Hand-over after visiting a builder of welding cells.

They sell complete cells to makers of trailers, crane booms and excavator frames, and want a six-axis robot arm with long reach for arc welding. Today they put shorter arms on travelling tracks, which cost floor space and set-up time. They would take 400 a year. It is a middle-priced machine: cost matters, but a stopped cell costs their customer more.

What they need:
- Reach 3,110 mm from the base axis to the wrist centre; payload 20 kg, its centre up to 100 mm ahead of the tool flange and 100 mm off its axis.
- At least 150°/s on the three main axes, 300°/s on the first two wrist axes and 500°/s on the last.
- A full circle at the base. In the wrist, ±180° roll, ±120° bend and ±360° at the flange, also with the torch cable fitted.
- Repeatability ±0.2 mm.
- Tool flange to ISO 9409-1-40-4-M6.
- It carries their wire feeder (up to 7 kg) and a 35 mm torch cable. Their torch has a 38 mm clamping barrel and counts as payload.
- Their floor plates are drilled for four M20 anchors, 451 by 466 mm. The base with its sockets stays within 650 mm square.
- At most 620 kg with the welding equipment, for their crane.
- IP54, 0 to 45 °C, weld spatter, several shifts a day.
- No axis may drop when power fails.
- It runs from our existing six-axis cabinet: 200 V motor outputs and 90 V for brakes.

We have machining, turning, sheet metal, welding, painting, and gear cutting with hardening but no tooth grinding. Outside we can call on foundries, forges, moulders, extruders and the usual suppliers of drives, bearings and seals.

# The design

**What the stretched arm asks of each joint**

I number the axes J1 (base) to J6 (flange). The reach splits into 150 mm from J1 forward to J2, a 1,150 mm lower arm, and a forearm 1,800 mm long whose line lies 190 mm above J3. Stretched out, that is 150 + 1,150 + √(1,800² + 190²) = 3,110 mm.

The payload's centre lies 200 mm beyond J5. With estimated link masses, the static moments are:
- J2: 9.81 × (20 × 3.16 + 32 × 2.4 + 77 × 1.3 + 117 × 0.45 + 6 × 1.1) ≈ 2,940 N m.
- J3: 9.81 × (20 × 2.01 + 32 × 1.25 + 77 × 0.15) ≈ 900 N m.
- J5: 20 × 9.81 × √(0.2² + 0.1²) = 44 N m. J4 sees the same when the wrist is bent.
- J6: 20 × 9.81 × 0.1 = 20 N m.

J1 carries no gravity torque, only inertia, about 650 kg m² stretched.

**A big shoulder drive or a balancer**

A spring balancer would let J2 use the same 1,600 N m class of reducer as J3. It would then have to supply at least the other 1,340 N m, which is 6.7 kN on a 200 mm crank, through two more pivots standing in the spatter. I take the larger reducer instead: 139:1, rated 3,724 N m, with a 30 N m servo. The motor gives 30 × 139 = 4,170 N m before losses, and I rate the joint at 3,540.

J3 repeats the layout one size down: 121:1 and 12 N m, rated 1,230 N m at the joint. In both, the servo sits coaxially behind its reducer, with no belt to tension.

**A full circle with the cables inside**

A coaxial motor at J1 would block the middle, and the harness would have to loop round the outside of the base. So J1 gets a hollow reducer. Its servo stands beside the centre and drives a 97-tooth gear with a 28-tooth pinion: 34.86 × 97/28 = 120.8:1. The 4,900 N m peak brings the stretched arm to 175°/s in about 0.4 s (3.05 rad/s ÷ 7.5 rad/s²).

The harness rises through a steel pipe lined with acetal, and twists over 565 mm up to a tall tie post. At 12.5 mm radius, half a turn lengthens its outer strands by only 1.4 mm.

A fixed stop would take its own width out of the circle. Instead, a finger under the turret pushes a slide 34 mm to either end of its slot, and the arm stops about 2° past ±180°.

**Wrist motors behind the elbow**

Three 2.3 kg servos at the wrist would add 6.9 × 9.81 × 1.8 = 122 N m at J3, and each is 131 mm long. Behind the elbow they cost J3 almost nothing, and the wrist is only 157 mm wide over its covers. The price is three nested shafts through the forearm.

- J4 turns the outer tube, 55 mm outside and 47 inside, after its reducer. Nothing beyond that reducer may have play, so the tube has welded hubs and a bellows coupling. The bellows also takes up the forearm's extra growth: 11 × 10⁻⁶ × 960 × 45 = 0.5 mm.
- J5 turns a 30 by 21 mm tube.
- J6 turns a 12 mm core shaft at 100 × 41 = 4,100 rpm. Held only at its ends it would whirl below 1,000 rpm, so four small bearings in rubber rings carry it inside the J5 tube, 440 mm apart. I estimate that the pair whirls at 6,200 rpm; this is to be tested.

In the wrist, bevel pairs turn the two inner drives sideways, and spur trains under the side covers bring them forward. The J5 and J6 reducers come last, so the gears before them are lightly loaded: at J5's 100 N m peak a tooth carries 100/49/0.0315 = 65 N.

The joints are rated at 105, 50 and 37 N m, against 44, 44 and 20 needed. J5 has the least in hand.

**Iron up to the elbow, aluminium beyond**

At 400 a year, sand castings pay for their patterns and give closed hollow sections without long welds. Base, turret and lower arm are ductile iron, for stiffness. Where bending stresses it most, the lower arm is a 170 by 127 mm box with a 9 mm wall; 6,700 N m there gives 29 MPa. Even tripled at the edge of a core hole that is 87 MPa, against some 180 that ductile iron endures in fatigue, so stiffness governs and not strength.

The forearm is cast aluminium, 10 to 11 kg. The same tube in iron would weigh some 17 kg more and add 300 N m at J2, half of what J2 has in hand. Over the long middle stretch its wall grows toward the root, which feeds it in casting. The elbow casing, gear case, wrist housing, head and motor covers are aluminium castings too.

Gears are 16MnCr5, hobbed or milled and case-hardened. As we can't grind teeth, they are cut 0.05 mm thin. Most brackets and plates are laser-cut sheet.

**Bought parts, harness and welding equipment**

Servos with spring brakes and absolute encoders, reducers, the crossed-roller bearing of the J4 roll, seals and connectors are bought. The two inlets on the base differ in size, so the cabinet's cables can't be swapped. Four C cells keep the encoder counts.

The harness is tied on both sides of J1, J2 and J3. The feeder sits on the elbow, above J3. A post on the forearm holds the torch cable 274 mm above the forearm's centreline, and a shock sensor stands between flange and torch bracket.

**Building and servicing it**

The base is closed from below first, then come the J1 reducer, centre gear, turret, J2 reducer, lower arm and elbow. The upper arm is built on a bench from the wrist backwards, because each bevel pinion arrives on its long shaft. It then goes onto the elbow as one unit.

All six servos come out without splitting the arm. Each takes its brake with it, though, and the arm could then fall on the fitter: before release, J2 and J3 must each get a locking pin that holds the joint first, sized for at least 2,940 and 900 N m. The model has neither pin yet. Before a wrist servo comes out, the tool must be taken off or propped, as J4 or J5 could drop it. A worn bevel pinion on a long shaft means taking the upper arm off, which is the price of the slim wrist. As a stopped cell costs the customer dear, this stays open: the hours it takes must be worked out and put to the cell builder before release. Grease points are plugs on the outside.

**Check against the brief**

- Reach: met, 3,110 mm.
- Payload: static torque is met at every joint, at J5 with about a tenth in hand; the tilting load on the wrist's bearings is to be tested.
- Speed: met by ratio and motor speed, at 175, 175, 180, 350, 360 and 600°/s, where 150 is asked of the first three, 300 of the next two and 500 of the last. J6 is closest: with J4 and J5 also at full speed its motor turns at (4,100 + 58 + 60) × 43/37 = 4,900 rpm of 5,000.
- Base circle: met by the joint and its harness, ±180°. The feeder's supply hose hangs outside the arm; a full circle with it fitted is to be tested.
- Wrist travel: met bare, at ±200°, ±140° and ±450°. Missed with the torch cable, as the controller must then limit J4 and J6. With J5 folded right back, J6 must also turn the torch aside. Before release, either torch bracket and cable are rearranged to allow the full roll and flange turn, as the torch's rear end in the model still passes too close under the wrist for a 35 mm cable, or the cell builder agrees to less; how much the present route allows, and whether any outside one allows it all, is still to be worked out.
- Repeatability: to be tested. The unground J1 pair leaves 0.1/97/34.86 × 3,110 = 0.09 mm of play at full reach. The J5 gears leave about 0.16 mm at the torch tip when the load reverses.
- Tool flange: met, with four M6 on a 40 mm circle, a 50 mm spigot, a 25 mm recess and a 6 mm dowel hole.
- Feeder, cable and torch: met; the feeder drawn weighs 6.2 kg, and one of 7 kg brings J2 to about 2,950 N m of its 3,540, the cable passes a 38 mm grommet and the bracket clamps a 38 mm barrel.
- Floor: met; anchors at 451 by 466, and 557 by 550 mm over the sockets, within 650 square.
- Mass: met, 551 kg of 620 with the welding equipment.
- IP54: not met as drawn, and to be tested once the cable pipe is sealed. Motors, plugs and gear rooms are sealed; the two motor covers only keep spatter off. Through the cable pipe the base is still open to the turret and its drain holes, so the pipe must first get a seal round the harness.
- Temperature: growth is allowed for; running at 0 and 45 °C is to be tested.
- Power failure: every servo has a brake; holding is to be tested.
- Cabinet supply: voltages met, 200 V motors and 90 V brakes; whether it can feed J2's 37.5 A is to be tested.
- Several shifts a day: life is to be tested.
- Cost: not costed.

design.py (build123d, millimetres) builds the pieces and their assembly, and ends with product, the parts list, where each made piece names the folder of its shop programs. Its other words: bodies: what moves as one, the first standing still; joins: how the copies of a body hold; joints: a tree, each at 0 in the pose drawn; stops: copies that meet at the end of a range; loops: pins that close a linkage; couples: gears, screws, belts and cables; followers: pushed along until they touch; cables: drawn only; order: each copy with the way it comes from, and how far; show: about six seconds of the product at work; stands: false if it is held, hung or bolted down; mounted: what a wall, door or bench holds; pushed: stays until it is moved on; yearly: how many are made in a year; spec: the ratings, loads, sizes and flows of such a product; drives: what moves each axis; tools: tool points with their payload; harnesses: wires and cables with their ends, holds and runs, cut to length; tolerances: datums, sizes and fits that matter, by piece. Part 1 of 5:

FILE: design.py
"""Six-axis long-reach industrial arm (20 kg, 3110 mm), dressed for wire welding."""
import math
from collections import defaultdict, namedtuple
from functools import cache

from build123d import *

# ---------------------------------------------------------------- axes and pose
SHOULDER_X, SHOULDER_Z = 150, 565
ARM_LENGTH, ELBOW_RISE, FOREARM_LENGTH, FLANGE_REACH = 1150, 190, 1800, 100
ARM_LEAN, FOREARM_DIP, WRIST_BEND = -9, 1, 90

FLOOR = Location()
SHOULDER = Pos(SHOULDER_X, 0, SHOULDER_Z)
ARM = SHOULDER * Rot(0, ARM_LEAN, 0)
ELBOW = ARM * Pos(0, 0, ARM_LENGTH) * Rot(0, FOREARM_DIP - ARM_LEAN, 0)
FOREARM = ELBOW * Pos(0, 0, ELBOW_RISE)
WRIST = FOREARM * Pos(FOREARM_LENGTH, 0, 0)
HEAD = WRIST * Rot(0, WRIST_BEND, 0)

# ---------------------------------------------------------------- shop standards
STOCK = 3  # machining stock on castings
LEAD_IN = 0.5
PLAY, EASY = 0.04, 0.12  # off a spigot, in an H7 pilot: one that centres closely, and one that only locates
TIGHT, SNUG = 0.02, 0.012  # the interference of a press fit and of a key in its seat; that of a small thin bearing
PITCH = {4: 0.7, 5: 0.8, 6: 1, 8: 1.25, 10: 1.5, 12: 1.75, 16: 2, 20: 2.5}
TAP_DRILL = {4: 3.3, 5: 4.2, 6: 5, 8: 6.8, 10: 8.5, 12: 10.2, 16: 14}
CLEAR = {4: 4.5, 5: 5.5, 6: 6.6, 8: 9, 10: 11, 12: 13.5, 16: 17.5, 20: 24}
SINK = {4: 8, 5: 10, 6: 11, 8: 15, 10: 18, 12: 20, 16: 26}
CAP_HEAD = {4: (7, 3), 5: (8.5, 4), 6: (10, 5), 8: (13, 6), 10: (16, 8), 12: (18, 10), 16: (24, 14)}  # ISO 4762: head, key
Key = namedtuple("Key", "b h length seat")  # DIN 6885 A; seat: its depth in the shaft
KEY_LARGE, KEY_MEDIUM, KEY_SMALL, KEY_SHORT = Key(10, 8, 40, 5), Key(8, 7, 32, 4), Key(5, 5, 20, 3), Key(5, 5, 8, 3)
KEY_CORE, KEY_CORE_SHORT = Key(4, 4, 20, 2.5), Key(4, 4, 8, 2.5)
KEY_TUBE, KEY_SLEEVE = Key(8, 5, 20, 3), Key(6, 6, 10, 3.5)  # the low form, for a tube; 5 x 5 x 8 and 6 x 6 x 10 are cut down from stock keys
BEARINGS = {6201: (12, 32, 10), 6701: (12, 18, 4), 6805: (25, 37, 7), 6807: (35, 47, 7), 6808: (40, 52, 7),
            6810: (50, 65, 7), 6816: (80, 100, 10), 6806: (30, 42, 7), 6901: (12, 24, 6), 6003: (17, 35, 10), 6006: (30, 55, 13), 6208: (40, 80, 18)}
SnapRing = namedtuple("SnapRing", "groove_d groove rim")  # Seeger SW for shafts and SB for bores
SNAP_RINGS, SNAP_PLAY = {12: SnapRing(11.4, 1.1, 1.3), 30: SnapRing(29.2, 1.6, 2.3), 47: SnapRing(48.2, 1.6, 2.3), 52: SnapRing(53.3, 1.6, 2.3)}, 0.1
WASHERS = {5: (5.3, 10, 1), 8: (8.4, 16, 1.6)}  # ISO 7089
DOWEL_SLOT = 7  # the length of the slot for a 6 dowel
MARK_DEPTH = 0.5
NUT_HEIGHT = 5.2
CORD, CORD_GROOVE = 2.5, (3.4, 2)  # O-ring cord; width and depth of its face groove


# ---------------------------------------------------------------- places
def point(axis, level, at=(0, 0)):
    """The point at that level on an axis; at holds the other two coordinates in the order x, y, z."""
    u, v = at
    return Vector({"X": (level, u, v), "Y": (u, level, v), "Z": (u, v, level)}[axis])


def on(way, level, spots=((0, 0),), turn=0):
    """Planes on the face at that level, which looks along way ("+X" ... "-Z")."""
    return [Plane(point(way[1], level, at), point(way[1], 0, polar(2, [turn])[0]), point(way[1], int(way[0] + "1"))) for at in spots]


def across(plane, spots):
    return [Plane(plane.from_local_coords(at), plane.x_dir, plane.z_dir) for at in spots]


def polar(pcd, angles, about=(0, 0)):
    return [(about[0] + pcd / 2 * math.cos(math.radians(a)), about[1] + pcd / 2 * math.sin(math.radians(a))) for a in angles]


def evenly(count, first=0):
    return [first + 360 * k / count for k in range(count)]


def corners(us, vs):
    return [(us[0], vs[0]), (us[1], vs[0]), (us[1], vs[1]), (us[0], vs[1])]


# ---------------------------------------------------------------- plain features
def outline(points, r=0):
    area = sum(a[0] * b[1] - a[1] * b[0] for a, b in zip(points, [*points[1:], points[0]]))
    with BuildSketch() as sketch:
        Polygon(*(points if area > 0 else points[::-1]), align=None)
        if r:
            fillet(sketch.vertices(), r)
    return sketch.sketch


def prism(axis, points, a, b, r=0, edge=0, mode=Mode.ADD):
    """An outline with corners of radius r, extruded from a to b along an axis; edge rounds both rims."""
    plane = {"X": Plane.YZ.offset(a), "Y": Plane.XZ.offset(-a), "Z": Plane.XY.offset(a)}[axis]
    with BuildPart() as part:
        extrude(plane * outline(points, r), b - a, dir=point(axis, 1))
        if edge:
            rims = part.edges().group_by(getattr(Axis, axis))
            fillet(rims[0] + rims[-1], edge)
    add(part.part, mode=mode)


def block(xs, ys, zs, r=0, mode=Mode.ADD):
    with BuildPart() as part:
        with Locations(tuple(sum(span) / 2 for span in (xs, ys, zs))):
            Box(*(span[1] - span[0] for span in (xs, ys, zs)))
        if r:
            fillet(part.edges(), r)
    add(part.part, mode=mode)


def barrel(axis, profile, at=(0, 0), r=0, mode=Mode.ADD):
    """A profile of (radius, level) revolved about an axis; r rounds its corners off the axis."""
    with BuildPart() as part:
        with BuildSketch(Plane.XZ) as sketch:
            Polygon(*profile, align=None)
            if r:
                fillet([v for v in sketch.vertices() if v.X > 0.1], r)
        revolve(axis=Axis.Z)
    add(on("+" + axis, 0, [at])[0].location * part.part, mode=mode)


def rod(axis, d, a, b, at=(0, 0), bore=0, r=0, mode=Mode.ADD):
    barrel(axis, corners((bore / 2, d / 2), (a, b)), at, r, mode)


def cord_groove(axis, ring_bore, face, into):
    """The face groove of an O-ring; into is +1 or -1, the side on which the metal lies."""
    middle, (width, depth) = ring_bore + CORD, CORD_GROOVE
    rod(axis, middle + width, *sorted((face, face + into * depth)), bore=middle - width, mode=Mode.SUBTRACT)


def hull(facets, inset=0, r=0):
    """A faceted body: each facet is its outward normal and a point on it."""
    with BuildPart() as part:
        Box(1500, 1500, 1500)
        for normal, through in facets:
            split(bisect_by=Plane(through, z_dir=normal).offset(-inset), keep=Keep.BOTTOM)
        if r:
            fillet(part.edges(), r)
    return part.part


def flowing(axis, rows, inset=0):
    """A loft through rounded sections: rows of (level, u0, u1, v0, v1, corner radius)."""
    with BuildPart() as part:
        for level, u0, u1, v0, v1, r in rows:
            with BuildSketch(on("+" + axis, level, [((u0 + u1) / 2, (v0 + v1) / 2)])[0]):
                RectangleRounded(u1 - u0 - 2 * inset, v1 - v0 - 2 * inset, r - inset)
        loft()
    return part.part


# ---------------------------------------------------------------- machined features
# Each starts on planes that look out of the metal, goes depth into it, and clears what stands up to `above` over it.
Cut = namedtuple("Cut", "kind name planes d depth above shape")


def faced(name, planes, size=(1200, 1200)):
    return [Cut("face", name, planes, 0, 0, STOCK + 1, size)]


def bored(name, planes, d, depth, above=0):
    return [Cut("bore", name, planes, d, depth, above, None)]


def seat(name, planes, d, depth, lead_in=LEAD_IN):
    """An H7 bore with its lead-in."""
    return [Cut("seat", name, planes, d, depth, 0, lead_in)]


def pocket(name, planes, points, r, depth, above=0):
    return [Cut("pocket", name, planes, 2 * r, depth, above, points)]


def keyseat(name, planes, key, depth=None, length=None):
    """A round-ended slot along the plane's x."""
    return [Cut("slot", name, planes, key.b - TIGHT, depth or key.seat, 0, length or key.length)]


def tapped(name, planes, m, depth, through=False):
    return [Cut("tap", name, planes, m, depth, 0, through)]


def reamed(name, planes, d, depth):
    return [Cut("ream", name, planes, d, depth, 0, None)]


def dowel_slot(name, planes, proud=7):
    """Takes a dowel that only clocks. It lies on the second plane and points at the first, where a spigot or another dowel locates."""
    locator, slot = planes
    return [Cut("slot", name + " slot", [Plane(slot.origin, locator.origin - slot.origin, slot.z_dir)], 6, proud + 1, 0, DOWEL_SLOT)]


def hole_and_slot(name, planes, depth=10):
    return reamed(name, planes[:1], 6, depth) + dowel_slot(name, planes)


def drilled(name, planes, m, depth, sunk=0):
    """Clearance holes for screws whose heads bear on the planes; sunk: the height of the counterbore over them."""
    return (bored(name + " counterbores", planes, SINK[m], 0, sunk) if sunk else []) + [Cut("drill", name, planes, CLEAR[m], depth, 0, m)]


def passage(name, planes, d, depth):
    return [Cut("drill", name, planes, d, depth, 0, None)]


def grooved(name, planes, ring_bore):
    """The face groove of an O-ring."""
    return [Cut("groove", name, planes, ring_bore + CORD, CORD_GROOVE[1], 0, CORD_GROOVE[0])]


def recessed(name, planes, bore):
    """The groove of a snap ring in a bore."""
    return [Cut("recess", name, planes, SNAP_RINGS[bore].groove_d, SNAP_RINGS[bore].groove, 0, bore)]


def marked(name, planes, length):
    """An engraved line along the plane's x. Each axis has one on both its links, and they stand in line at its zero."""
    return [Cut("mark", name, planes, 0, MARK_DEPTH, 1, length)]


def drill_depth(cut):
    """How deep the full diameter of the drill goes."""
    if cut.kind == "tap":
        return cut.depth + 3 * PITCH[cut.d] + (1 if cut.shape else 0)
    return cut.depth + (3 if cut.kind == "ream" else 0.5)


def tap_depth(cut):
    return cut.depth + (2 * PITCH[cut.d] if cut.shape else 0)


def cutter(cut):
    """What one cut takes away."""
    r, top, floor = cut.d / 2, cut.above, -cut.depth
    with BuildPart() as part:
        if cut.kind == "face":
            Box(*cut.shape, top, align=(Align.CENTER, Align.CENTER, Align.MIN))
        elif cut.kind == "pocket":
            prism("Z", cut.shape, floor, top, r)
        elif cut.kind == "slot":
            with BuildSketch():
                SlotOverall(cut.shape, cut.d)
            extrude(amount=floor)
        elif cut.kind == "groove":
            rod("Z", cut.d + cut.shape, floor, top, bore=cut.d - cut.shape)
        elif cut.kind == "mark":
            prism("X", [(0, floor), (top - floor, top), (floor - top, top)], -cut.shape / 2, cut.shape / 2)
        elif cut.kind == "seat" and cut.shape:
            barrel("Z", [(0, 0), (0, floor), (r, floor), (r, -cut.shape), (r + cut.shape, 0)])
        elif cut.kind in ("bore", "seat", "recess"):
            rod("Z", cut.d, floor, top)
        else:
            core, end = (TAP_DRILL[cut.d] / 2 if cut.kind == "tap" else r), -drill_depth(cut)
            thread = [(core, -tap_depth(cut)), (r, -tap_depth(cut))] if cut.kind == "tap" else []
            barrel("Z", [(0, 0), (0, end - core * math.tan(math.radians(20))), (core, end), *thread, (r, 0)])
    return part.part


def machine(cuts):
    """First the faces and pockets, then the bores, then the holes."""
    for kinds in (("face", "pocket"), ("bore", "seat", "slot", "groove"), ("drill", "tap", "ream", "recess", "mark")):
        tools = [(cutter(cut), cut.planes) for cut in cuts if cut.kind in kinds]
        if tools:
            add([plane.location * tool for tool, planes in tools for plane in planes], mode=Mode.SUBTRACT)


def machined(blank, cuts):
    with BuildPart() as part:
        add(blank)
        machine(cuts)
    return part.part


def threads(cuts):
    return [{"male": False, "d": c.d, "pitch": PITCH[c.d], "from": tuple(p.origin), "to": tuple(p.origin - p.z_dir * c.depth)}
            for c in cuts if c.kind == "tap" for p in c.planes]


# ---------------------------------------------------------------- turned pieces and gears
# outside, inside: (diameter, up to z) or (diameter, up to z, diameter there), from z = start on
Turned = namedtuple("Turned", "start outside inside cuts teeth keyway", defaults=((), (), None, None))
Teeth = namedtuple("Teeth", "module count z0 z1")
PRESSURE_ANGLE, BACKLASH = 20, 0.05  # the flanks stay as they are cut, under a thin case, for want of a gear grinder


def contour(start, steps, side):
    """The (radius, z) corners of a stepped outside (side 1) or bore (side -1), with its edges broken."""
    raw, z = [], start
    for d, end, *taper in steps:
        raw += [p for p in ((d / 2, z), ((taper[0] if taper else d) / 2, end)) if p not in raw[-1:]]
        z = end
    raw, points = [(raw[0][0] - side * 9, start), *raw, (raw[-1][0] - side * 9, z)], []
    for (r0, z0), (r, z), (r1, z1) in zip(raw, raw[1:], raw[2:]):
        if z0 == z and r1 == r and side * (r - r0) > LEAD_IN and z1 - z > 1:
            points += [(r - side * LEAD_IN, z), (r, z + LEAD_IN)]
        elif z1 == z and r0 == r and side * (r - r1) > LEAD_IN and z - z0 > 1:
            points += [(r, z - LEAD_IN), (r - side * LEAD_IN, z)]
        else:
            points.append((r, z))
    return points


def gap_half_angle(module, count, radius):
    """Half the angle of the gap between two involute teeth at that radius."""
    pitch, pressure = module * count / 2, math.radians(PRESSURE_ANGLE)
    roll = math.acos(min(1, pitch * math.cos(pressure) / radius))
    return (math.pi * module / 2 + BACKLASH) / (2 * pitch) - (math.tan(pressure) - pressure) + math.tan(roll) - roll


def tip_diameter(module, count):
    return module * (count + 2)


def tooth_gaps(module, count):
    """All gaps of a spur gear that has a tooth on +x."""
    root, tip = module * (count / 2 - 1.25), module * (count / 2 + 1.1)
    foot = max(root, module * count / 2 * math.cos(math.radians(PRESSURE_ANGLE)))
    spot = lambda r, side: (r * math.cos(gap_half_angle(module, count, r)), side * r * math.sin(gap_half_angle(module, count, r)))
    with BuildSketch() as gap:
        with BuildLine():
            for side in (1, -1):
                ThreePointArc(spot(foot, side), spot((foot + tip) / 2, side), spot(tip, side))
                if foot > root:
                    Line(spot(root, side), spot(foot, side))
            Line(spot(root, 1), spot(root, -1))
            Line(spot(tip, 1), spot(tip, -1))
        make_face()
    with BuildSketch() as gaps:
        with PolarLocations(0, count, start_angle=180 / count):
            add(gap.sketch)
    return gaps.sketch


def keyway_top(bore, key):
    return bore / 2 - key.seat + key.h + 0.3


def turned(piece):
    end = piece.outside[-1][1]
    inside = contour(piece.start, piece.inside, -1) if piece.inside else [(0, piece.start), (0, end)]
    with BuildPart() as part:
        barrel("Z", contour(piece.start, piece.outside, 1) + inside[::-1])
        if piece.teeth:
            module, count, z0, z1 = piece.teeth
            extrude(Plane.XY.offset(z0) * tooth_gaps(module, count), z1 - z0, dir=(0, 0, 1), mode=Mode.SUBTRACT)
        if piece.keyway:
            key, bore = piece.keyway, min(step[0] for step in piece.inside)
            block((0, keyway_top(bore, key)), (-key.b / 2, key.b / 2), (piece.start, end), mode=Mode.SUBTRACT)
        machine(piece.cuts)
    return part.part


def beside(d, z):
    """The plane on the +x side of a shaft along z, its x along the shaft."""
    return on("+X", d / 2, [(0, z)], turn=90)


# ---------------------------------------------------------------- standard parts
@cache
def make_cap_screw(m, length):
    head, key = CAP_HEAD[m]
    with BuildPart() as part:
        barrel("Z", [(0, -length), (m / 2 - 0.5, -length), (m / 2, 0.5 - length), (m / 2, 0), (head / 2, 0), (head / 2, 0.9 * m), (head / 2 - 0.1 * m, m), (0, m)])
        with BuildSketch(Plane.XY.offset(m)):
            RegularPolygon(key / 2, 6, major_radius=False)
        extrude(amount=-0.55 * m, mode=Mode.SUBTRACT)
    return part.part


@cache
def make_grease_plug(m):
    """A collar plug, sealed under its collar."""
    with BuildPart() as part:
        barrel("Z", [(0, -m), (m / 2, -m), (m / 2, 0), (0.75 * m, 0), (0.75 * m, 2.5), (0.75 * m - 0.5, 3), (0, 3)])
        with BuildSketch(Plane.XY.offset(3)):
            RegularPolygon(m / 4, 6, major_radius=False)
        extrude(amount=-m / 2, mode=Mode.SUBTRACT)
    return part.part


@cache
def make_ring(bore, outside, width):
    with BuildPart() as part:
        rod("Z", outside, 0, width, bore=bore)
    return part.part


SEAL_WASHER_T = 1.5


def make_seal_washer(m):
    return make_ring(m + 0.7, 1.5 * m, SEAL_WASHER_T)


def make_nut():
    """ISO 4032 M6."""
    with BuildPart() as part:
        with BuildSketch():
            RegularPolygon(5, 6, major_radius=False)
            Circle(3, mode=Mode.SUBTRACT)
        extrude(amount=NUT_HEIGHT)
    return part.part


def make_dowel():
    return make_ring(0, 6, 16)


def make_washer(m):
    return make_ring(*WASHERS[m])


def make_snap_ring(d):
    ring = SNAP_RINGS[d]
    bore, outside = sorted((ring.groove_d, ring.groove_d + math.copysign(2 * ring.rim, d - ring.groove_d)))
    with BuildPart() as part:
        rod("Z", outside, 0, ring.groove - SNAP_PLAY, bore=bore)
        block((-outside, 0), (-d / 12, d / 12), (0, ring.groove), mode=Mode.SUBTRACT)
    return part.part


EYEBOLT_STUD, EYEBOLT_TAP = 27, 33


def make_eyebolt():
    """DIN 580 M16, for 700 kg."""
    with BuildPart() as part:
        barrel("Z", [(0, -EYEBOLT_STUD), (8, -EYEBOLT_STUD), (8, 0), (17.5, 0), (17.5, 5), (11, 13), (0, 13)])
        with Locations((0, 0, 32)):
            Torus(24.5, 7, rotation=(90, 0, 0))
    return part.part


def make_inner_ring(number):
    bore, outside, width = BEARINGS[number]
    with BuildPart() as part:
        rod("Z", bore + 0.32 * (outside - bore), 0, width, bore=bore, r=0.3)
        rod("Z", outside, 0.3 * width - 0.03, 0.7 * width + 0.03, bore=bore + 0.16 * (outside - bore), mode=Mode.SUBTRACT)  # raceway
    return part.part


def make_outer_ring(number):
    bore, outside, width = BEARINGS[number]
    with BuildPart() as part:
        rod("Z", outside, 0, width, bore=outside - 0.32 * (outside - bore), r=0.3)
        rod("Z", outside - 1, 0.3, width - 0.3, bore=bore + 0.32 * (outside - bore) + 0.06)  # cage and seals
        rod("Z", outside - 1, 0.3 * width, 0.7 * width, bore=bore + 0.16 * (outside - bore) + 0.06)  # the row of balls
    return part.part


def make_key(key):
    """z = 0 is the shaft's surface."""
    with BuildPart() as part:
        with BuildSketch(Plane.XY.offset(-key.seat)):
            SlotOverall(key.length, key.b)
        extrude(amount=key.h)
    return part.part


def make_o_ring(bore):
    with BuildPart() as part:
        Torus((bore + CORD) / 2, CORD / 2)
    return part.part


def make_lip_seal(shaft, outside, width):
    """DIN 3760 A, its lip drawn into the shaft."""
    a, b = shaft / 2, outside / 2
    with BuildPart() as part:
        barrel("Z", [(a + 0.8, 0), (b, 0), (b, width), (b - 1, width), (b - 1, 1.2), (a + 1.8, 1.2), (a + 1.5, width - 0.5), (a - 0.2, width - 1)])
    return part.part


END_WASHER = (5.5, 20, 2)  # bore, outside, thickness


def make_end_washer():
    return make_ring(*END_WASHER)


# ---------------------------------------------------------------- servo motors
# The flange's face is z = 0 and the shaft points along +z. The large ones have their sockets on +x, the small ones at the rear.
Servo = namedtuple("Servo", "flange flange_t body pilot pcd bolt shaft shaft_l end_tap key bearing rotor length brake_l coder coder_l ring socket kg")
J1_SERVO = Servo(174, 17, 160, 114.3, 200, 12, 32, 48, 10, KEY_LARGE, 6208, 90, 110, 44, 84, 40, 122, 23, 19)
J2_SERVO = J1_SERVO._replace(length=200, shaft_l=58, socket=40, kg=28)
J3_SERVO = Servo(130, 12, 120, 110, 145, 8, 24, 50, 8, KEY_MEDIUM, 6006, 66, 105, 40, 84, 36, 116, 23, 10.5)
WRIST_SERVO = Servo(80, 8, 76, 70, 90, 5, 14, 30, 5, KEY_SMALL, 6003, 40, 76, 32, 70, 23, 72, 17, 2.3)
PILOT_HEIGHT, SHAFT_SHOULDER, SOCKET_HEIGHT = 3, 4, 7
REAR_SOCKETS, CODER_SOCKET = (-16, 16), 12  # all sockets are round and sealed; their size is their thread


def servo_section(s):
    """The body's square, its corners cut back to let the screws by."""
    with BuildSketch() as sketch:
        Rectangle(s.body, s.body)
        diagonal = s.pcd - CAP_HEAD[s.bolt][0] - 6
        Rectangle(diagonal, diagonal, rotation=45, mode=Mode.INTERSECT)
        fillet(sketch.vertices(), 4)
    return sketch.sketch


def servo_sockets(s):
    """The mouths of the power and the coder socket."""
    rear = -s.length - s.brake_l - s.coder_l
    if s is WRIST_SERVO:
        return on("-Z", rear - 6, [(x, 0) for x in REAR_SOCKETS])
    return on("+X", s.body / 2 + SOCKET_HEIGHT, [(57 - s.body / 2, 25 - s.length)]) + on("+X", s.coder / 2 + SOCKET_HEIGHT, [(0, rear + s.coder_l / 2)])


def make_servo_housing(s):
    bore, outside, width = BEARINGS[s.bearing]
    with BuildPart() as part:
        with BuildSketch():
            Rectangle(s.flange, s.flange)
            Circle(s.pcd / 2 + 1.2 * s.bolt, mode=Mode.INTERSECT)
            with PolarLocations(s.pcd / 2, 4, start_angle=45):
                Circle(CLEAR[s.bolt] / 2, mode=Mode.SUBTRACT)
        extrude(amount=-s.flange_t)
        extrude(servo_section(s), -s.length)
        rod("Z", s.pilot - PLAY, 0, PILOT_HEIGHT)
        cord_groove("Z", s.ring, 0, -1)
        if s is not WRIST_SERVO:
            rod("X", s.socket, s.body / 2 - 1, s.body / 2 + SOCKET_HEIGHT, tuple(servo_sockets(s)[0].origin)[1:])
        rod("Z", s.body - 12, -s.length, -width - 4, mode=Mode.SUBTRACT)
        rod("Z", outside, -width - 4, -4, mode=Mode.SUBTRACT)
        rod("Z", bore + 1, -4, PILOT_HEIGHT, mode=Mode.SUBTRACT)
    return part.part


def make_servo_stator(s):
    front = -BEARINGS[s.bearing][2] - 6
    with BuildPart() as part:
        rod("Z", s.body - 12, 12 - s.length, front - 10, bore=s.rotor + 1.5)  # laminations
        rod("Z", s.body - 18, 2 - s.length, front, bore=s.rotor + 6, r=2.5)  # end turns
    return part.part


def rotor_cuts(s):
    return keyseat("keyseat", beside(s.shaft, (s.shaft_l + SHAFT_SHOULDER) / 2), s.key) + tapped("draw bolt", on("+Z", s.shaft_l), s.end_tap, 2 * s.end_tap + 5)


def make_servo_rotor(s):
    journal, _, width = BEARINGS[s.bearing]
    rear = -s.length - s.brake_l
    with BuildPart() as part:
        rod("Z", s.shaft, 0, s.shaft_l)
        rod("Z", journal, rear - 4, SHAFT_SHOULDER)
        rod("Z", s.rotor, 12 - s.length, -width - 16)  # magnets
        rod("Z", s.body - 30, -s.length - width - 8, -s.length - width - 4)  # brake disc
        rod("Z", s.coder - 30, rear - 6, rear - 4)  # code disc
        machine(rotor_cuts(s))
    return part.part


def make_servo_bearing(s):
    bore, outside, width = BEARINGS[s.bearing]
    return make_ring(bore + PLAY, outside, width)


def make_servo_brake(s):
    """The rear end shield with the spring brake in it; z = 0 is its front."""
    bore, outside, width = BEARINGS[s.bearing]
    with BuildPart() as part:
        extrude(servo_section(s), -s.brake_l)
        rod("Z", outside, -width, 0, mode=Mode.SUBTRACT)
        rod("Z", s.body - 27, -width - 8.3, -width - 3.7, mode=Mode.SUBTRACT)
        rod("Z", bore + 2, -s.brake_l, 0, mode=Mode.SUBTRACT)
    return part.part


def make_coder_cap(s):
    with BuildPart() as part:
        with BuildSketch():
            RegularPolygon(s.coder / 2, 8, major_radius=False, rotation=22.5)
        extrude(amount=-s.coder_l)
        chamfer(part.edges().group_by(Axis.Z)[0], 3)
        if s is WRIST_SERVO:
            for x, d in zip(REAR_SOCKETS, (s.socket, CODER_SOCKET)):
                rod("Z", d, -s.coder_l - 6, -s.coder_l, (x, 0))
        else:
            rod("X", CODER_SOCKET, s.coder / 2 - 1, s.coder / 2 + SOCKET_HEIGHT, (0, -s.coder_l / 2))
        rod("Z", s.coder - 8, -11.6, 0, mode=Mode.SUBTRACT)
        rod("Z", s.coder - 14, 4 - s.coder_l, 0, mode=Mode.SUBTRACT)
    return part.part


def make_coder_board(s):
    with BuildPart() as part:
        rod("Z", s.coder - 8, -11.6, -10)
        block((-7, 7), (-7, 7), (-13.2, -11.6))  # counter
        block((s.coder / 2 - 24, s.coder / 2 - 14), (-5, 5), (-10, -7))  # read head
    return part.part


# ================================================================ base and J1 (frame FLOOR)
FOOT_X, FOOT_Y, FOOT_TOP, FOOT_PAD = (-290, 245), (-275, 275), 28, 105
ANCHORS = corners((FOOT_X[0] + 42, FOOT_X[1] - 42), (FOOT_Y[0] + 42, FOOT_Y[1] - 42))
BASE_TOP, BASE_CEILING, BASE_REAR, BASE_WALL = 195, 153, -272, 13
J1_SEAT, J1_CRANKS, DECK_UNDER, DECK_TOP = 190, 268, 292, 330
J1_CASE_D, J1_CARRIER_D, J1_PILOT = 370, 280, 318
J1_CARRIER_BOLTS = polar(230, [a + k for a in evenly(3, 60) for k in (-15, 0, 15)])
J1_CASE_BOLTS = polar(345, (0, 52, 67, 82, 98, 113, 128, 190, 206, 238, 302, 320, 340))
J1_RINGS = (195, 255, 322)
PIPE_SEAT, PIPE_D, PIPE_BORE, PIPE_FLANGE, PIPE_TOP, PIPE_RING = 170, 70, 64, 116, 345, 79
PIPE_SCREWS = polar(100, evenly(4, 45))
PANEL_Y, PANEL_Z, PANEL_T = (-135, 135), (32, 182), 4
PANEL_SCREWS, PANEL_OPENING = [(y, z) for y in (-126, 0, 126) for z in (41, 173)], corners((-118, 118), (51, 162))
TIE_PITCH, TIE_T, TIE_PAD = 30, 3, corners((-12, 12), (-24, 24))
BASE_TIE_BOSS, BASE_TIE_Z = -140, 80
HATCH_D, HATCH_Z, FLOOR_PLATE_D, FLOOR_PLATE_T = 360, (14, 23), 400, 2
HATCH_SCREWS = polar(380, evenly(12, 15))
SEAL_T, SEAL_GAP = 2, 1.6  # the gaskets of the base, free and squeezed
LIFTING_EYES, EYE_BOSS_Z = corners((-180, 135), (-228, 228)), 42  # the robot is slung from these four with its arm folded
J1_OUTLET = on("-Y", -204, [(0, 178)])  # lets the old grease out under the reducer
# J1 turns a full circle, so its stop yields: a finger under the turret pushes a slide to either end of its slot.
STOP_AT, STOP_TRAVEL, STOP_SLIDE, STOP_PLAY = (-212, 0), 34, (72, 40, 12), 0.4
STOP_PIN_D, STOP_PIN_TOP, FINGER_X, FINGER_HALF, FINGER_Z = 24, 229, (196, 228), 15, 211
KEEPER_OUTLINE, KEEPER_T, KEEPER_SCREWS = corners((-244, -187), (-92, 92)), 6, corners((-232, -199), (-81, 81))


def tie_screws(at, along_u=False):
    return [(at[0] + k, at[1]) if along_u else (at[0], at[1] + k) for k in (-TIE_PITCH / 2, TIE_PITCH / 2)]


@cache
def base_casting():
    (x0, x1), (y0, y1) = FOOT_X, FOOT_Y
    with BuildPart() as part:
        prism("Z", [(x0, y0), (x0 + FOOT_PAD, y0), (-140, -245), (95, -245), (x1 - FOOT_PAD, y0), (x1, y0), (x1, y1), (x1 - FOOT_PAD, y1), (95, 245), (-140, 245),
                    (x0 + FOOT_PAD, y1), (x0, y1), (x0, 188), (-266, 164), (-266, -164), (x0, -188)], 4, FOOT_TOP - 2, r=22, edge=4)
        for at in ANCHORS:
            barrel("Z", [(0, -STOCK), (37, -STOCK), (38, 10), (27, 20), (26, FOOT_TOP + STOCK), (0, FOOT_TOP + STOCK)], at)
        barrel("Z", [(0, 10), (232, 10), (194, BASE_TOP - 6), (0, BASE_TOP - 6)], r=10)
        rod("Z", J1_CARRIER_D + 30, BASE_TOP - 10, BASE_TOP + STOCK)
        prism("X", corners((PANEL_Y[0] - 3, PANEL_Y[1] + 3), (12, PANEL_Z[1] + 3)), BASE_REAR - STOCK, -120, r=10, edge=8)
        prism("Z", corners((-247, -184), (-95, 95)), PANEL_Z[1], BASE_TOP + STOCK, r=10)  # the pad of the J1 stop
        rod("X", 30, 170, 238, (0, BASE_TOP + STOCK - 15), r=3)  # the boss of the J1 zero mark
        extrude(J1_OUTLET[0].offset(STOCK) * Face(Wire.make_circle(15)), -40)
        for at in LIFTING_EYES:
            rod("Z", 40, FOOT_TOP - 8, EYE_BOSS_Z + STOCK, at)
        barrel("Z", [(0, -30), (240 - BASE_WALL, -30), (200 - BASE_WALL, BASE_CEILING), (0, BASE_CEILING)], r=15, mode=Mode.SUBTRACT)
        prism("X", PANEL_OPENING, BASE_REAR - 10, -132, r=10, mode=Mode.SUBTRACT)
        block((BASE_REAR + 18, -132), (-125, 125), (-20, 172), r=8, mode=Mode.SUBTRACT)
        rod("Z", 444, HATCH_Z[0] - STOCK, HATCH_Z[1], bore=HATCH_D)
        block((BASE_REAR + 14, -HATCH_D / 2 - 2), (-130, 130), (HATCH_Z[0] - STOCK, HATCH_Z[1]))
        prism("Z", corners((BASE_TIE_BOSS - 10, BASE_TIE_BOSS + 10), (-24, 24)), BASE_TIE_Z - STOCK, 175, r=6)
        rod("Z", PIPE_D + 2, BASE_CEILING - 5, BASE_TOP + 5, mode=Mode.SUBTRACT)
        rod("Z", PIPE_FLANGE - 2 * STOCK, PIPE_SEAT + STOCK, BASE_TOP + 5, mode=Mode.SUBTRACT)
        rod("Z", J1_CARRIER_D - 2 * STOCK, J1_SEAT + STOCK, BASE_TOP + 5, mode=Mode.SUBTRACT)
    return part.part


BASE_CUTS = [
    *faced("right feet", on("-Z", 0, [(0, ANCHORS[0][1])]), (800, 120)),
    *faced("left feet", on("-Z", 0, [(0, ANCHORS[2][1])]), (800, 120)),
    *bored("tie boss", on("-Z", BASE_TIE_Z, [(BASE_TIE_BOSS, 0)]), 58, 0, STOCK),
    *tapped("tie plate screws", on("-Z", BASE_TIE_Z, tie_screws((BASE_TIE_BOSS, 0))), 6, 12),
    *bored("hatch face", on("-Z", HATCH_Z[0]), FLOOR_PLATE_D + 4, 0, STOCK),
    *tapped("hatch screws", on("-Z", HATCH_Z[0], HATCH_SCREWS), 5, HATCH_Z[1] - HATCH_Z[0], through=True),
    *faced("top", on("+Z", BASE_TOP)),
    *seat("reducer pilot", on("+Z", BASE_TOP), J1_CARRIER_D, BASE_TOP - J1_SEAT),
    *seat("pipe pilot", on("+Z", J1_SEAT), PIPE_FLANGE, J1_SEAT - PIPE_SEAT),
    *tapped("reducer bolts", on("+Z", J1_SEAT, J1_CARRIER_BOLTS), 16, 23),
    *tapped("pipe screws", on("+Z", PIPE_SEAT, PIPE_SCREWS), 6, 11),
    Cut("slot", "stop slot", on("+Z", BASE_TOP, [STOP_AT], 90), STOP_SLIDE[1], STOP_SLIDE[2], 0, STOP_SLIDE[0] + 2 * STOP_TRAVEL),
    *tapped("keeper screws", on("+Z", BASE_TOP, KEEPER_SCREWS), 8, 16),
    *marked("J1 zero", on("+Z", BASE_TOP, [(FINGER_X[1] - 4, 0)]), 30),
    *[cut for side, eyes in (("right", LIFTING_EYES[:2]), ("left", LIFTING_EYES[2:]))
      for cut in bored(f"{side} eyebolt faces", on("+Z", EYE_BOSS_Z, eyes), 44, 0, STOCK) + tapped(f"{side} eyebolts", on("+Z", EYE_BOSS_Z, eyes), 16, EYEBOLT_TAP)],
    *bored("right anchor faces", on("+Z", FOOT_TOP, ANCHORS[:2]), 56, 0, STOCK),
    *drilled("right anchors", on("+Z", FOOT_TOP, ANCHORS[:2]), 20, FOOT_TOP),
    *bored("left anchor faces", on("+Z", FOOT_TOP, ANCHORS[2:]), 56, 0, STOCK),
    *drilled("left anchors", on("+Z", FOOT_TOP, ANCHORS[2:]), 20, FOOT_TOP),
    *pocket("outlet face", J1_OUTLET, corners((-20, 20), (-20, 16)), 11, 0, STOCK),
    *tapped("outlet", J1_OUTLET, 16, 20),
    *passage("outlet way", J1_OUTLET, 13, -J1_OUTLET[0].origin.Y - PIPE_FLANGE / 2),
    *pocket("panel seat", on("-X", BASE_REAR, [(0, 105)]), corners((-143, 143), (-100, 100)), 11, 0, STOCK),
    *tapped("panel screws", on("-X", BASE_REAR, PANEL_SCREWS), 6, 12)]


def make_base():
    return machined(base_casting(), BASE_CUTS)


CABLE_PIPE = Turned(PIPE_SEAT, [(PIPE_FLANGE - 0.1, PIPE_SEAT + 7), (PIPE_D, PIPE_TOP)], [(PIPE_BORE, PIPE_TOP)],
                    drilled("flange screws", on("+Z", PIPE_SEAT + 7, PIPE_SCREWS), 6, 7) + grooved("O-ring", on("-Z", PIPE_SEAT), PIPE_RING))
LINER_BORE, LINER_ENDS = 48, (BASE_CEILING - 3, PIPE_TOP + 4)  # the harness twists in plastic, with a bell mouth at each end
PIPE_LINER = Turned(LINER_ENDS[0], [(PIPE_BORE - 0.4, PIPE_TOP - 30), (PIPE_BORE + 4 * TIGHT, PIPE_TOP), (67, LINER_ENDS[1])],
                    [(LINER_BORE + 10, LINER_ENDS[0] + 16, LINER_BORE), (LINER_BORE, LINER_ENDS[1] - 16), (LINER_BORE, LINER_ENDS[1], LINER_BORE + 10)])


def make_cable_pipe():
    return turned(CABLE_PIPE)


def make_pipe_liner():
    return turned(PIPE_LINER)


STOP_PIN_HEIGHT = STOP_PIN_TOP - BASE_TOP + STOP_SLIDE[2]


def stop_slide_outline():
    with BuildSketch() as sketch:
        SlotOverall(STOP_SLIDE[0], STOP_SLIDE[1] - STOP_PLAY)
    return sketch.sketch


def make_stop_slide():
    with BuildPart() as part:
        extrude(stop_slide_outline(), STOP_SLIDE[2] - STOP_PLAY / 2)
        rod("Z", STOP_PIN_D, 0, STOP_PIN_HEIGHT)
    return part.part


def make_stop_keeper():
    with BuildPart() as part:
        with BuildSketch():
            add(outline(KEEPER_OUTLINE, 8))
            with Locations(STOP_AT):
                SlotCenterToCenter(2 * STOP_TRAVEL, STOP_PIN_D + 2, rotation=90, mode=Mode.SUBTRACT)
            with Locations(*KEEPER_SCREWS):
                Circle(CLEAR[8] / 2, mode=Mode.SUBTRACT)
        extrude(amount=KEEPER_T)
    return part.part


def pierced_disc(d, bore, thickness, holes, m):
    with BuildPart() as part:
        with BuildSketch():
            Circle(d / 2)
            if bore:
                Circle(bore / 2, mode=Mode.SUBTRACT)
            with Locations(*holes):
                Circle(CLEAR[m] / 2, mode=Mode.SUBTRACT)
        extrude(amount=thickness)
    return part.part


def make_floor_plate():
    return pierced_disc(FLOOR_PLATE_D, 0, FLOOR_PLATE_T, HATCH_SCREWS, 5)


def make_floor_gasket():
    return pierced_disc(FLOOR_PLATE_D, HATCH_D, SEAL_T, HATCH_SCREWS, 5)


# The connector plate's x and y are the base's y and z; its z points into the base.
# The two inlets differ in size, so that neither cable of the controller fits the other's.
Inlet = namedtuple("Inlet", "at window screws")
POWER_INLET = Inlet((-50, 74), (112, 35), corners((-65, 65), (-16, 16)))  # Han 24 B panel cut-out
SIGNAL_INLET = Inlet((72, 74), (65.5, 35), corners((-41.5, 41.5), (-16, 16)))  # Han 10 B panel cut-out
INLETS = {"Power inlet": POWER_INLET, "Signal inlet": SIGNAL_INLET}
BATTERY_AT, BATTERY_WINDOW, BATTERY_SCREWS = (68, 128), (64, 60), corners((-38, 38), (-24, 24))
LID_SCREWS, CELLS = [(-38, 0), (38, 0)], corners((-14, 14), (-14, 14))
EARTH_AT = (-80, 135)


def around(at, spots):
    return [(at[0] + u, at[1] + v) for u, v in spots]


PANEL_CUTS = [*tapped("inlet screws", on("-Z", 0, [p for inlet in INLETS.values() for p in around(inlet.at, inlet.screws)]), 4, PANEL_T, through=True),
              *tapped("battery box screws", on("-Z", 0, around(BATTERY_AT, BATTERY_SCREWS)), 4, PANEL_T, through=True),
              *tapped("earth screw", on("-Z", 0, [EARTH_AT]), 6, PANEL_T, through=True)]


def connector_plate_flat():
    with BuildSketch() as sketch:
        add(outline(corners(PANEL_Y, PANEL_Z), 8))
        for inlet in INLETS.values():
            with Locations(inlet.at):
                RectangleRounded(*inlet.window, 2, mode=Mode.SUBTRACT)
        with Locations(BATTERY_AT):
            RectangleRounded(*BATTERY_WINDOW, 2, mode=Mode.SUBTRACT)
        with Locations(*PANEL_SCREWS):
            Circle(CLEAR[6] / 2, mode=Mode.SUBTRACT)
    return sketch.sketch


def make_connector_plate():
    with BuildPart() as part:
        extrude(connector_plate_flat(), PANEL_T)
        machine(PANEL_CUTS)
    return part.part


def make_panel_gasket():
    with BuildPart() as part:
        with BuildSketch():
            add(outline(corners(PANEL_Y, PANEL_Z), 8))
            add(outline(PANEL_OPENING, 10), mode=Mode.SUBTRACT)
            with Locations(*PANEL_SCREWS):
                Circle(CLEAR[6] / 2, mode=Mode.SUBTRACT)
        extrude(amount=SEAL_T)
    return part.part


def make_inlet(inlet):
    """A Han B bulkhead housing with its insert and locking lever."""
    half = inlet.window[0] / 2
    with BuildPart() as part:
        prism("Z", corners((-half - 14, half + 14), (-21.5, 21.5)), -4, 0, r=4)
        prism("Z", corners((-half - 4, half + 4), (-21, 21)), -28, -4, r=5)
        prism("Z", corners((-half, half), (-17, 17)), -28, -8, r=3, mode=Mode.SUBTRACT)
        block((3 - half, half - 3), (-15, 15), (-22, 14))
        block((5 - half, half - 5), (-24, -20), (-34, -14), r=1)
        machine(drilled("screws", on("-Z", -4, inlet.screws), 4, 4))
    return part.part


BATTERY_BOX_CUTS = drilled("screws", on("-Z", -4, BATTERY_SCREWS), 4, 4, sunk=6) + tapped("lid screws", on("-Z", -10, LID_SCREWS), 4, 10, through=True)


def make_battery_box():
    with BuildPart() as part:
        prism("Z", corners((-45, 45), (-32, 32)), -10, 0, r=4)
        prism("Z", corners((-31, 31), (-29.5, 29.5)), 0, 44, r=4)
        for at in CELLS:
            rod("Z", 26.8, -10, 40, at, mode=Mode.SUBTRACT)
        machine(BATTERY_BOX_CUTS)
    return part.part


def make_battery_lid():
    with BuildPart() as part:
        prism("Z", [(-45, -14), (-28, -32), (28, -32), (45, -14), (45, 14), (28, 32), (-28, 32), (-45, 14)], -14, -10, r=3)
        machine(drilled("screws", on("-Z", -14, LID_SCREWS), 4, 4))
    return part.part


def make_cell():
    """IEC LR14."""
    with BuildPart() as part:
        rod("Z", 26, 0, 48.5)
        rod("Z", 7, 48.5, 50)
    return part.part


def crank_gears(axis, circle, d, a, b, root):
    """The three spur gears on a cycloidal reducer's crankshafts, drawn at their pitch circles."""
    for at in polar(circle, evenly(3)):
        rod(axis, d, a, b, at)
        rod(axis, d / 3, min(a, root), max(b, root), at)


J1_CASE_CUTS = tapped("turret bolts", on("+Z", DECK_UNDER, J1_CASE_BOLTS), 12, 24)
J1_CARRIER_CUTS = drilled("base bolts", on("+Z", J1_CRANKS - 18, J1_CARRIER_BOLTS), 16, J1_CRANKS - 18 - J1_SEAT, sunk=18)
CENTRE_GEAR_Z, CENTRE_SCREWS = 302, polar(108, evenly(6, 30))
J1_INPUT_CUTS = tapped("gear screws", on("+Z", CENTRE_GEAR_Z, CENTRE_SCREWS), 6, 12, through=True)


def make_j1_reducer_case():
    with BuildPart() as part:
        rod("Z", J1_CASE_D, BASE_TOP + 4, DECK_UNDER, r=1.5)
        rod("Z", J1_PILOT - 2 * EASY, DECK_UNDER, DECK_UNDER + 5)
        rod("Z", J1_CARRIER_D + 0.1, BASE_TOP, J1_CRANKS, mode=Mode.SUBTRACT)
        rod("Z", 300, J1_CRANKS, DECK_UNDER + 5, mode=Mode.SUBTRACT)
        rod("Z", 312, 214.95, 250.05, mode=Mode.SUBTRACT)  # the ring of pins, between the main bearings
        cord_groove("Z", J1_RINGS[2], DECK_UNDER, -1)
        machine(J1_CASE_CUTS)
    return part.part


def make_j1_reducer_carrier():
    with BuildPart() as part:
        rod("Z", J1_CARRIER_D - PLAY, J1_SEAT, J1_CRANKS, bore=78)
        for z in (215, 233):
            rod("Z", 310, z, z + 17, bore=200)  # lobed discs
        rod("Z", BEARINGS[6816][1], J1_CRANKS - 10, J1_CRANKS, mode=Mode.SUBTRACT)
        rod("Z", 94, J1_CRANKS - 12, J1_CRANKS, mode=Mode.SUBTRACT)
        crank_gears("Z", 192, 90, J1_CRANKS + 2, J1_CRANKS + 15, J1_CRANKS)
        for ring in J1_RINGS[:2]:
            cord_groove("Z", ring, J1_SEAT, 1)
        machine(J1_CARRIER_CUTS)
    return part.part


def make_j1_reducer_input():
    return turned(Turned(J1_CRANKS - 10, [(80 + TIGHT, J1_CRANKS), (85, J1_CRANKS + 1), (101, CENTRE_GEAR_Z - 12), (124, CENTRE_GEAR_Z), (84 - PLAY, CENTRE_GEAR_Z + 3)],
                         [(73, CENTRE_GEAR_Z + 3)], J1_INPUT_CUTS))


J1_MODULE, J1_PINION_TEETH, J1_WHEEL_TEETH = 2, 28, 97
J1_MOTOR_AT, J1_MOTOR_Z = (-120, -35), 360
CENTRE_GEAR = Turned(CENTRE_GEAR_Z, [(tip_diameter(J1_MODULE, J1_WHEEL_TEETH), 320), (85, 324), (80 + TIGHT, 334)], [(84, CENTRE_GEAR_Z + 4), (73, 334)],
                     drilled("screws", on("+Z", 313, CENTRE_SCREWS), 6, 313 - CENTRE_GEAR_Z, sunk=7), Teeth(J1_MODULE, J1_WHEEL_TEETH, CENTRE_GEAR_Z, 320))
J1_PINION = Turned(SHAFT_SHOULDER, [(48, 39), (tip_diameter(J1_MODULE, J1_PINION_TEETH), 59)], [(J1_SERVO.shaft, 49), (41, 59)], (), Teeth(J1_MODULE, J1_PINION_TEETH, 39, 59), KEY_LARGE)
PINION_WASHER = (11, 40, 4)
# The turret's roof hangs over the J1 motor, where no cutter reaches, so the motor's seat is a plate of its own
MOTOR_PLATE_T, MOTOR_PLATE_HALF, MOTOR_SPIGOT, SPIGOT_LENGTH = 14, 86, 67, 10
MOTOR_PLATE_SCREWS = [(-77, -16), (-35, -74), (0, -77), (62, -48)]
MOTOR_PLATE_OUTLINE = [(u * MOTOR_PLATE_HALF, v * MOTOR_PLATE_HALF) for u, v in corners((-1, 1), (-1, 1))]
MOTOR_PLATE_CUTS = [*seat("motor pilot", on("+Z", MOTOR_PLATE_T), J1_SERVO.pilot, 4), *bored("pinion way", on("+Z", MOTOR_PLATE_T - 4), 62, MOTOR_PLATE_T + SPIGOT_LENGTH + 1.2),
                    *drilled("turret screws", on("+Z", MOTOR_PLATE_T - 8.5, MOTOR_PLATE_SCREWS), 8, MOTOR_PLATE_T - 8.5, sunk=8.5),
                    *tapped("motor screws", on("+Z", MOTOR_PLATE_T, polar(J1_SERVO.pcd, evenly(4, 45))), 12, MOTOR_PLATE_T, through=True)]


def make_motor_plate():
    with BuildPart() as part:
        prism("Z", MOTOR_PLATE_OUTLINE, 0, MOTOR_PLATE_T, r=18)
        rod("Z", MOTOR_SPIGOT - EASY, -SPIGOT_LENGTH, 0)
        machine(MOTOR_PLATE_CUTS)
    return part.part


def make_centre_gear():
    return turned(CENTRE_GEAR)


def make_j1_pinion():
    return turned(J1_PINION)


def make_pinion_washer():
    return make_ring(*PINION_WASHER)


# ================================================================ turret, shoulder cover and J2 (frame SHOULDER)
J1_AT = (-SHOULDER_X, 0)
DECK_D, CHEEK_D = 440, 356
J2_MOTOR_Y, TUB_BACK, CHEEK_Y = 56, 60, (74, 105)
TUB_WALL, COVER_WALL = 9, 5
RIM_SLOPE, RIM_T, COVER_RIM_T = 52, 13, 8
RIM = Plane((0, 0, 0), (1, 0, 0), (0, -math.sin(math.radians(RIM_SLOPE)), math.cos(math.radians(RIM_SLOPE)))).offset(13)
RIM_OUTLINE = [(134, 127), (-124, 127), (-426, 26), (-426, -232), (-358, -302), (53, -302), (134, -157)]
RIM_SCREWS = [*[(123, v) for v in (104, 18, -68, -154)], (84, -223), *[(44 - 99 * k, -291) for k in range(5)],
              *[(-415, v) for v in (-227, -105, 17)], (-320, 50), (-222, 83), *[(u, 117) for u in (-122, -40, 45)]]
SHOULDER_SIDES = [((0, 0, 1), (0, 0, 93)), ((1, 0, 0), (108, 0, 0)), ((-1, 0, 0), (-400, 0, 0)), ((-0.27, 0, 1), (-98, 0, 93)), ((-0.37, -1, 0), (-98, -256, 0))]
SHOULDER_COVER_FACETS = [*SHOULDER_SIDES, ((0, -1, 0), (0, -256, 0)), ((0, 1, 0), (0, 120, 0)), ((1, -0.4, 0), (108, -199, 0)),
                         ((0.87, -0.08, -0.49), (108, -199, -48)), ((0, -0.5, -1), (0, -256, -170))]
TUB_FACETS = [*SHOULDER_SIDES, ((0, -1, 0), (0, -184, 0)), ((0, 1, 0), (0, TUB_BACK + TUB_WALL, 0)), ((1, 0, -0.47), (108, 0, -120)), ((0, 0, -1), (0, 0, -238))]
J2_CASE_D, J2_PILOT, J2_CARRIER_D, J2_RING_Y, J2_FACE = 330, 260, 220, 140, 198
J2_CASE_BOLTS = polar(304, (-18, -7, 18, 55, 66, 77, 103, 114, 125, *range(165, 286, 15)))  # the front three stand clear of the tub's rim
J2_CARRIER_BOLTS = polar(184, [a + k for a in evenly(3, 60) for k in (-17.5, 0, 17.5)]) + polar(128, evenly(3, 60))
J2_RINGS = (210, 270)
PIPE_BOSS_Z, WINDOW_AT, WINDOW_D = 346 - SHOULDER_Z, (-150, -149), 40
PIPE_TIE_AT, WINDOW_TIE_AT = (-SHOULDER_X + 64, 0), (-150, -203)
J2_BUFFER = Plane((34, 166, -258), (0, 1, 0), (1, 0, 1))
REAR_POST_AT, REAR_POST_TOP = (-290, 190), -137  # the arm comes down on its buffer 3 degrees past the end of its range
J2_BUFFERS = [J2_BUFFER, *on("+Z", REAR_POST_TOP, [REAR_POST_AT])]
EYEBOLT_AT, DECK_DRAINS, DECK_DRAIN_CIRCLE = (-304, 124), (14, 171, 225, 315), 400
TURRET_PLUGS = on("+Z", DECK_TOP - SHOULDER_Z - 2, [(-SHOULDER_X, 140), (-205, 130)])  # the J1 grease inlet and its vent
J2_INLET = on("-Y", CHEEK_Y[0] + 2, [(-9, 124)])  # the grease goes through the reducer, and out at the arm's hub
CHEEK_RIB_ANGLE, CHEEK_RIB_Y, J2_MARK_R = 10, 67, 174
CHEEK_RIB_SCREWS = on("-Y", CHEEK_RIB_Y, [at for d in (298, 330) for at in polar(d, [CHEEK_RIB_ANGLE])])
END_FLOAT = 0.5  # over the centre gear's upper bearing


def in_turret(spots):
    return around(J1_AT, spots)

@cache
def turret_casting():
    under, top, motor = (z - SHOULDER_Z for z in (DECK_UNDER, DECK_TOP, J1_MOTOR_Z))
    motor_x, motor_y = in_turret([J1_MOTOR_AT])[0]
    with BuildPart() as tub:
        add(hull(TUB_FACETS, r=8))
        split(bisect_by=RIM.offset(-1), keep=Keep.BOTTOM)
        extrude(RIM.offset(-RIM_T) * outline(RIM_OUTLINE, 12), RIM_T + STOCK, dir=RIM.z_dir)
        add(hull(TUB_FACETS, TUB_WALL, r=5), mode=Mode.SUBTRACT)
    with BuildPart() as part:
        rod("Z", DECK_D, under + 2, top, J1_AT, r=6)
        rod("Z", J1_CASE_D + 6, under - STOCK, under + 5, J1_AT)
        add(tub.part)
        rod("Y", CHEEK_D, CHEEK_Y[0], CHEEK_Y[1] + STOCK, r=5)
        prism("Y", [(152, -90), (-168, 50), (-235, -250), (62, -250)], CHEEK_Y[0] + 1, CHEEK_Y[1] + STOCK - 0.5, r=8, edge=4)
        prism("Y", [(100, 88), (-100, 88), (-165, 40), (-228, -245), (40, -245), (100, -120)], TUB_BACK + 4, CHEEK_Y[0] + 4, r=8)
        prism("Y", corners((-88, 88), (-88, 88)), J2_MOTOR_Y - STOCK, TUB_BACK + 5, r=12)
        prism("Z", [(-20, -120), (80, -20), (80, 115), (45, 192), (-70, 192)], under + 2.5, top - 25 + 12, r=20, edge=4)  # the nose under the cheek
        prism("Y", [(10, -290), (44, -290), (57, -277), (20, -240), (-20, -262)], 141, 191, r=3)  # the lug of the J2 buffer
        prism("Z", [(-322, 110), (-322, 220), (-255, 220), (-200, 190), (-225, 150)], under + 2.5, top - 0.5, r=10)  # the ear under the rear post
        prism("Z", around(REAR_POST_AT, corners((-25, 25), (-25, 25))), top - 5, REAR_POST_TOP, r=12)
        side = [(FINGER_HALF, FINGER_Z - SHOULDER_Z), (FINGER_HALF, STOP_PIN_TOP + 2 - SHOULDER_Z), (32, under), (32, under + 20)]
        prism("X", side + [(-y, z) for y, z in side[::-1]], *(x - SHOULDER_X for x in FINGER_X), r=2)  # the finger of the J1 stop
        with BuildSketch(Plane.XZ.offset(-CHEEK_RIB_Y)):
            SlotCenterPoint(*(polar(d, [CHEEK_RIB_ANGLE])[0] for d in (306, 330)), 11)
        extrude(amount=-10)
        rod("Y", 20, CHEEK_RIB_Y, CHEEK_Y[0] + 5, polar(320, [-39])[0], r=2)
        prism("Z", corners((motor_x - 88, motor_x + 88), (motor_y - 88, motor_y + 10)), top, PIPE_BOSS_Z + STOCK, r=12)
        prism("Z", corners((motor_x - 48, PIPE_TIE_AT[0] + 16), (-56, TUB_BACK + 2)), top, PIPE_BOSS_Z - 1.5, r=12)
        prism("Z", corners((PIPE_TIE_AT[0] - 11, PIPE_TIE_AT[0] + 12), (-25, 25)), top, PIPE_BOSS_Z + STOCK, r=6)
        rod("Z", 40, top - 5, top + 2 + STOCK, EYEBOLT_AT)
        extrude(J2_BUFFER * Face(Wire.make_circle(27)), 70, mode=Mode.SUBTRACT)
        for at in polar(DECK_DRAIN_CIRCLE, DECK_DRAINS, J1_AT):
            rod("Z", 20, under - 5, top + 12, at, mode=Mode.SUBTRACT)
        rod("Y", WINDOW_D, TUB_BACK - 2, CHEEK_Y[1] + 5, WINDOW_AT, mode=Mode.SUBTRACT)
        barrel("Z", [(0, under - 5), (J1_PILOT / 2 - STOCK, under - 5), (J1_PILOT / 2 - STOCK, under + 3), (100, under + 3), (100, under + 28), (39, under + 28), (39, motor + 5), (0, motor + 5)],
               J1_AT, mode=Mode.SUBTRACT)
        rod("Z", MOTOR_SPIGOT - 2 * STOCK, under, motor + 5, (motor_x, motor_y), mode=Mode.SUBTRACT)
        barrel("Y", [(0, 45), (40, 45), (40, 84), (J2_PILOT / 2 - STOCK, 92), (J2_PILOT / 2 - STOCK, 115), (0, 115)], mode=Mode.SUBTRACT)
    return part.part


def turret_cuts():
    under, top = DECK_UNDER - SHOULDER_Z, DECK_TOP - SHOULDER_Z
    at = in_turret([J1_MOTOR_AT])
    return [*bored("deck face", on("-Z", under, [J1_AT]), J1_CASE_D + 10, 0, STOCK),
            *seat("J1 reducer pilot", on("-Z", under, [J1_AT]), J1_PILOT, 6),
            *bored("centre gear room", on("-Z", under + 6, [J1_AT]), 206, 25),
            *seat("centre gear bearing", on("-Z", under + 31, [J1_AT]), BEARINGS[6816][1], 11 + END_FLOAT),
            *bored("bearing relief", on("-Z", under + 42 + END_FLOAT, [J1_AT]), 94, 1),
            *seat("pipe seal", on("-Z", under + 43.5, [J1_AT]), 85, 14),
            *seat("motor plate pilot", on("-Z", under + 6, at), MOTOR_SPIGOT, PIPE_BOSS_Z - under - 5, lead_in=0),
            *marked("J1 zero", on("-Z", FINGER_Z - SHOULDER_Z, in_turret([(FINGER_X[1] - 9, 0)])), 20),
            *pocket("motor plate face", on("+Z", PIPE_BOSS_Z, at), corners((-92, 92), (-92, 14)), 11, 0, STOCK),
            *pocket("pipe boss", on("+Z", PIPE_BOSS_Z, [J1_AT]), corners((49, 84), (-31, 31)), 11, 0, STOCK),
            *bored("eyebolt face", on("+Z", top + 2, [EYEBOLT_AT]), 44, 0, STOCK),
            *bored("grease plug face", TURRET_PLUGS, 22, 0, 2),
            *drilled("J1 reducer bolts", on("+Z", top - 12, in_turret(J1_CASE_BOLTS)), 12, top - 12 - under, sunk=PIPE_BOSS_Z - top + 12),
            *tapped("motor plate screws", on("+Z", PIPE_BOSS_Z, around(at[0], MOTOR_PLATE_SCREWS)), 8, 17),
            *tapped("eyebolt", on("+Z", top + 2, [EYEBOLT_AT]), 16, EYEBOLT_TAP),
            *tapped("grease plug", TURRET_PLUGS, 12, 30, through=True),
            *tapped("pipe tie screws", on("+Z", PIPE_BOSS_Z, tie_screws(PIPE_TIE_AT)), 6, 12),
            *pocket("cheek face", on("+Y", CHEEK_Y[1]), corners((-260, 200), (-192, 216)), 11, 0, STOCK),
            *seat("J2 reducer pilot", on("+Y", CHEEK_Y[1]), J2_PILOT, 8),
            *tapped("window tie screws", on("+Y", CHEEK_Y[1], tie_screws(WINDOW_TIE_AT, True)), 6, 12),
            *marked("J2 zero", on("+Y", CHEEK_Y[1], [(-J2_MARK_R, 0)]), 14),
            *pocket("J2 motor face", on("-Y", J2_MOTOR_Y), corners((-91, 91), (-91, 91)), 11, 0, STOCK + 8),
            *seat("J2 motor pilot", on("-Y", J2_MOTOR_Y), J2_SERVO.pilot, 4),
            *tapped("J2 motor screws", on("-Y", J2_MOTOR_Y, polar(J2_SERVO.pcd, evenly(4, 45))), 12, 22),
            *drilled("J2 reducer bolts", on("-Y", CHEEK_Y[0] + 10, J2_CASE_BOLTS), 12, CHEEK_Y[1] - CHEEK_Y[0] - 10, sunk=CHEEK_Y[0] + 10 - TUB_BACK),
            *bored("J2 inlet face", J2_INLET, 20, 0, 2),
            *tapped("J2 inlet", J2_INLET, 12, 15),
            *tapped("rib screws", CHEEK_RIB_SCREWS, 4, 10),
            *pocket("rim", [RIM], [(140, 130), (-432, 130), (-432, -305), (140, -305)], 11, 0, STOCK),
            *tapped("cover screws", across(RIM, RIM_SCREWS), 8, RIM_T, through=True),
            *tapped("buffers", J2_BUFFERS, 10, 20)]


TURRET_CUTS = turret_cuts()


def make_turret():
    return machined(turret_casting(), TURRET_CUTS)


@cache
def shoulder_cover_casting():
    with BuildPart() as part:
        add(hull(SHOULDER_COVER_FACETS, r=9))
        split(bisect_by=RIM.offset(1), keep=Keep.TOP)
        extrude(RIM.offset(-STOCK) * outline(RIM_OUTLINE, 12), COVER_RIM_T + STOCK, dir=RIM.z_dir)
        add(hull(SHOULDER_COVER_FACETS, COVER_WALL, r=4), mode=Mode.SUBTRACT)
    return part.part


RIM_UNDER = Plane(RIM.origin, RIM.x_dir, -RIM.z_dir)
SHOULDER_COVER_CUTS = faced("rim", [RIM_UNDER]) + drilled("screws", across(RIM_UNDER, [(u, -v) for u, v in RIM_SCREWS]), 8, COVER_RIM_T)


def make_shoulder_cover():
    return machined(shoulder_cover_casting(), SHOULDER_COVER_CUTS)


def make_buffer(d, height, m):
    """A rubber stop buffer on its stud."""
    with BuildPart() as part:
        rod("Z", d, 0, height)
        fillet(part.edges().sort_by(Axis.Z)[-1], d / 6)
        rod("Z", m, -1.6 * m, 0)
    return part.part


def make_window_grommet():
    with BuildPart() as part:
        rod("Z", WINDOW_D + 0.6, TUB_BACK - CHEEK_Y[1], 0, bore=WINDOW_D - 6)
        rod("Z", WINDOW_D + 8, 0, 3, bore=WINDOW_D - 6, r=1)
    return part.part


Reducer = namedtuple("Reducer", "case_d flange body_d body carrier_d carrier gear_circle gear_d motor_y servo")
J2_REDUCER = Reducer(J2_CASE_D, (CHEEK_Y[1], J2_RING_Y), J2_PILOT, (98, 188), J2_CARRIER_D, (108, J2_FACE), 120, 82, J2_MOTOR_Y, J2_SERVO)
J2_CASE_CUTS = tapped("cheek bolts", on("-Y", CHEEK_Y[1], J2_CASE_BOLTS), 12, 24)
J2_CARRIER_CUTS = tapped("arm bolts", on("+Y", J2_FACE, J2_CARRIER_BOLTS), 16, 28)


def discs(unit):
    """Where the two lobed discs lie, between the main bearings."""
    middle = sum(unit.flange) / 2 if unit is not J2_REDUCER else sum(unit.body) / 2
    return (middle - 16, middle - 0.5), (middle + 0.5, middle + 16)
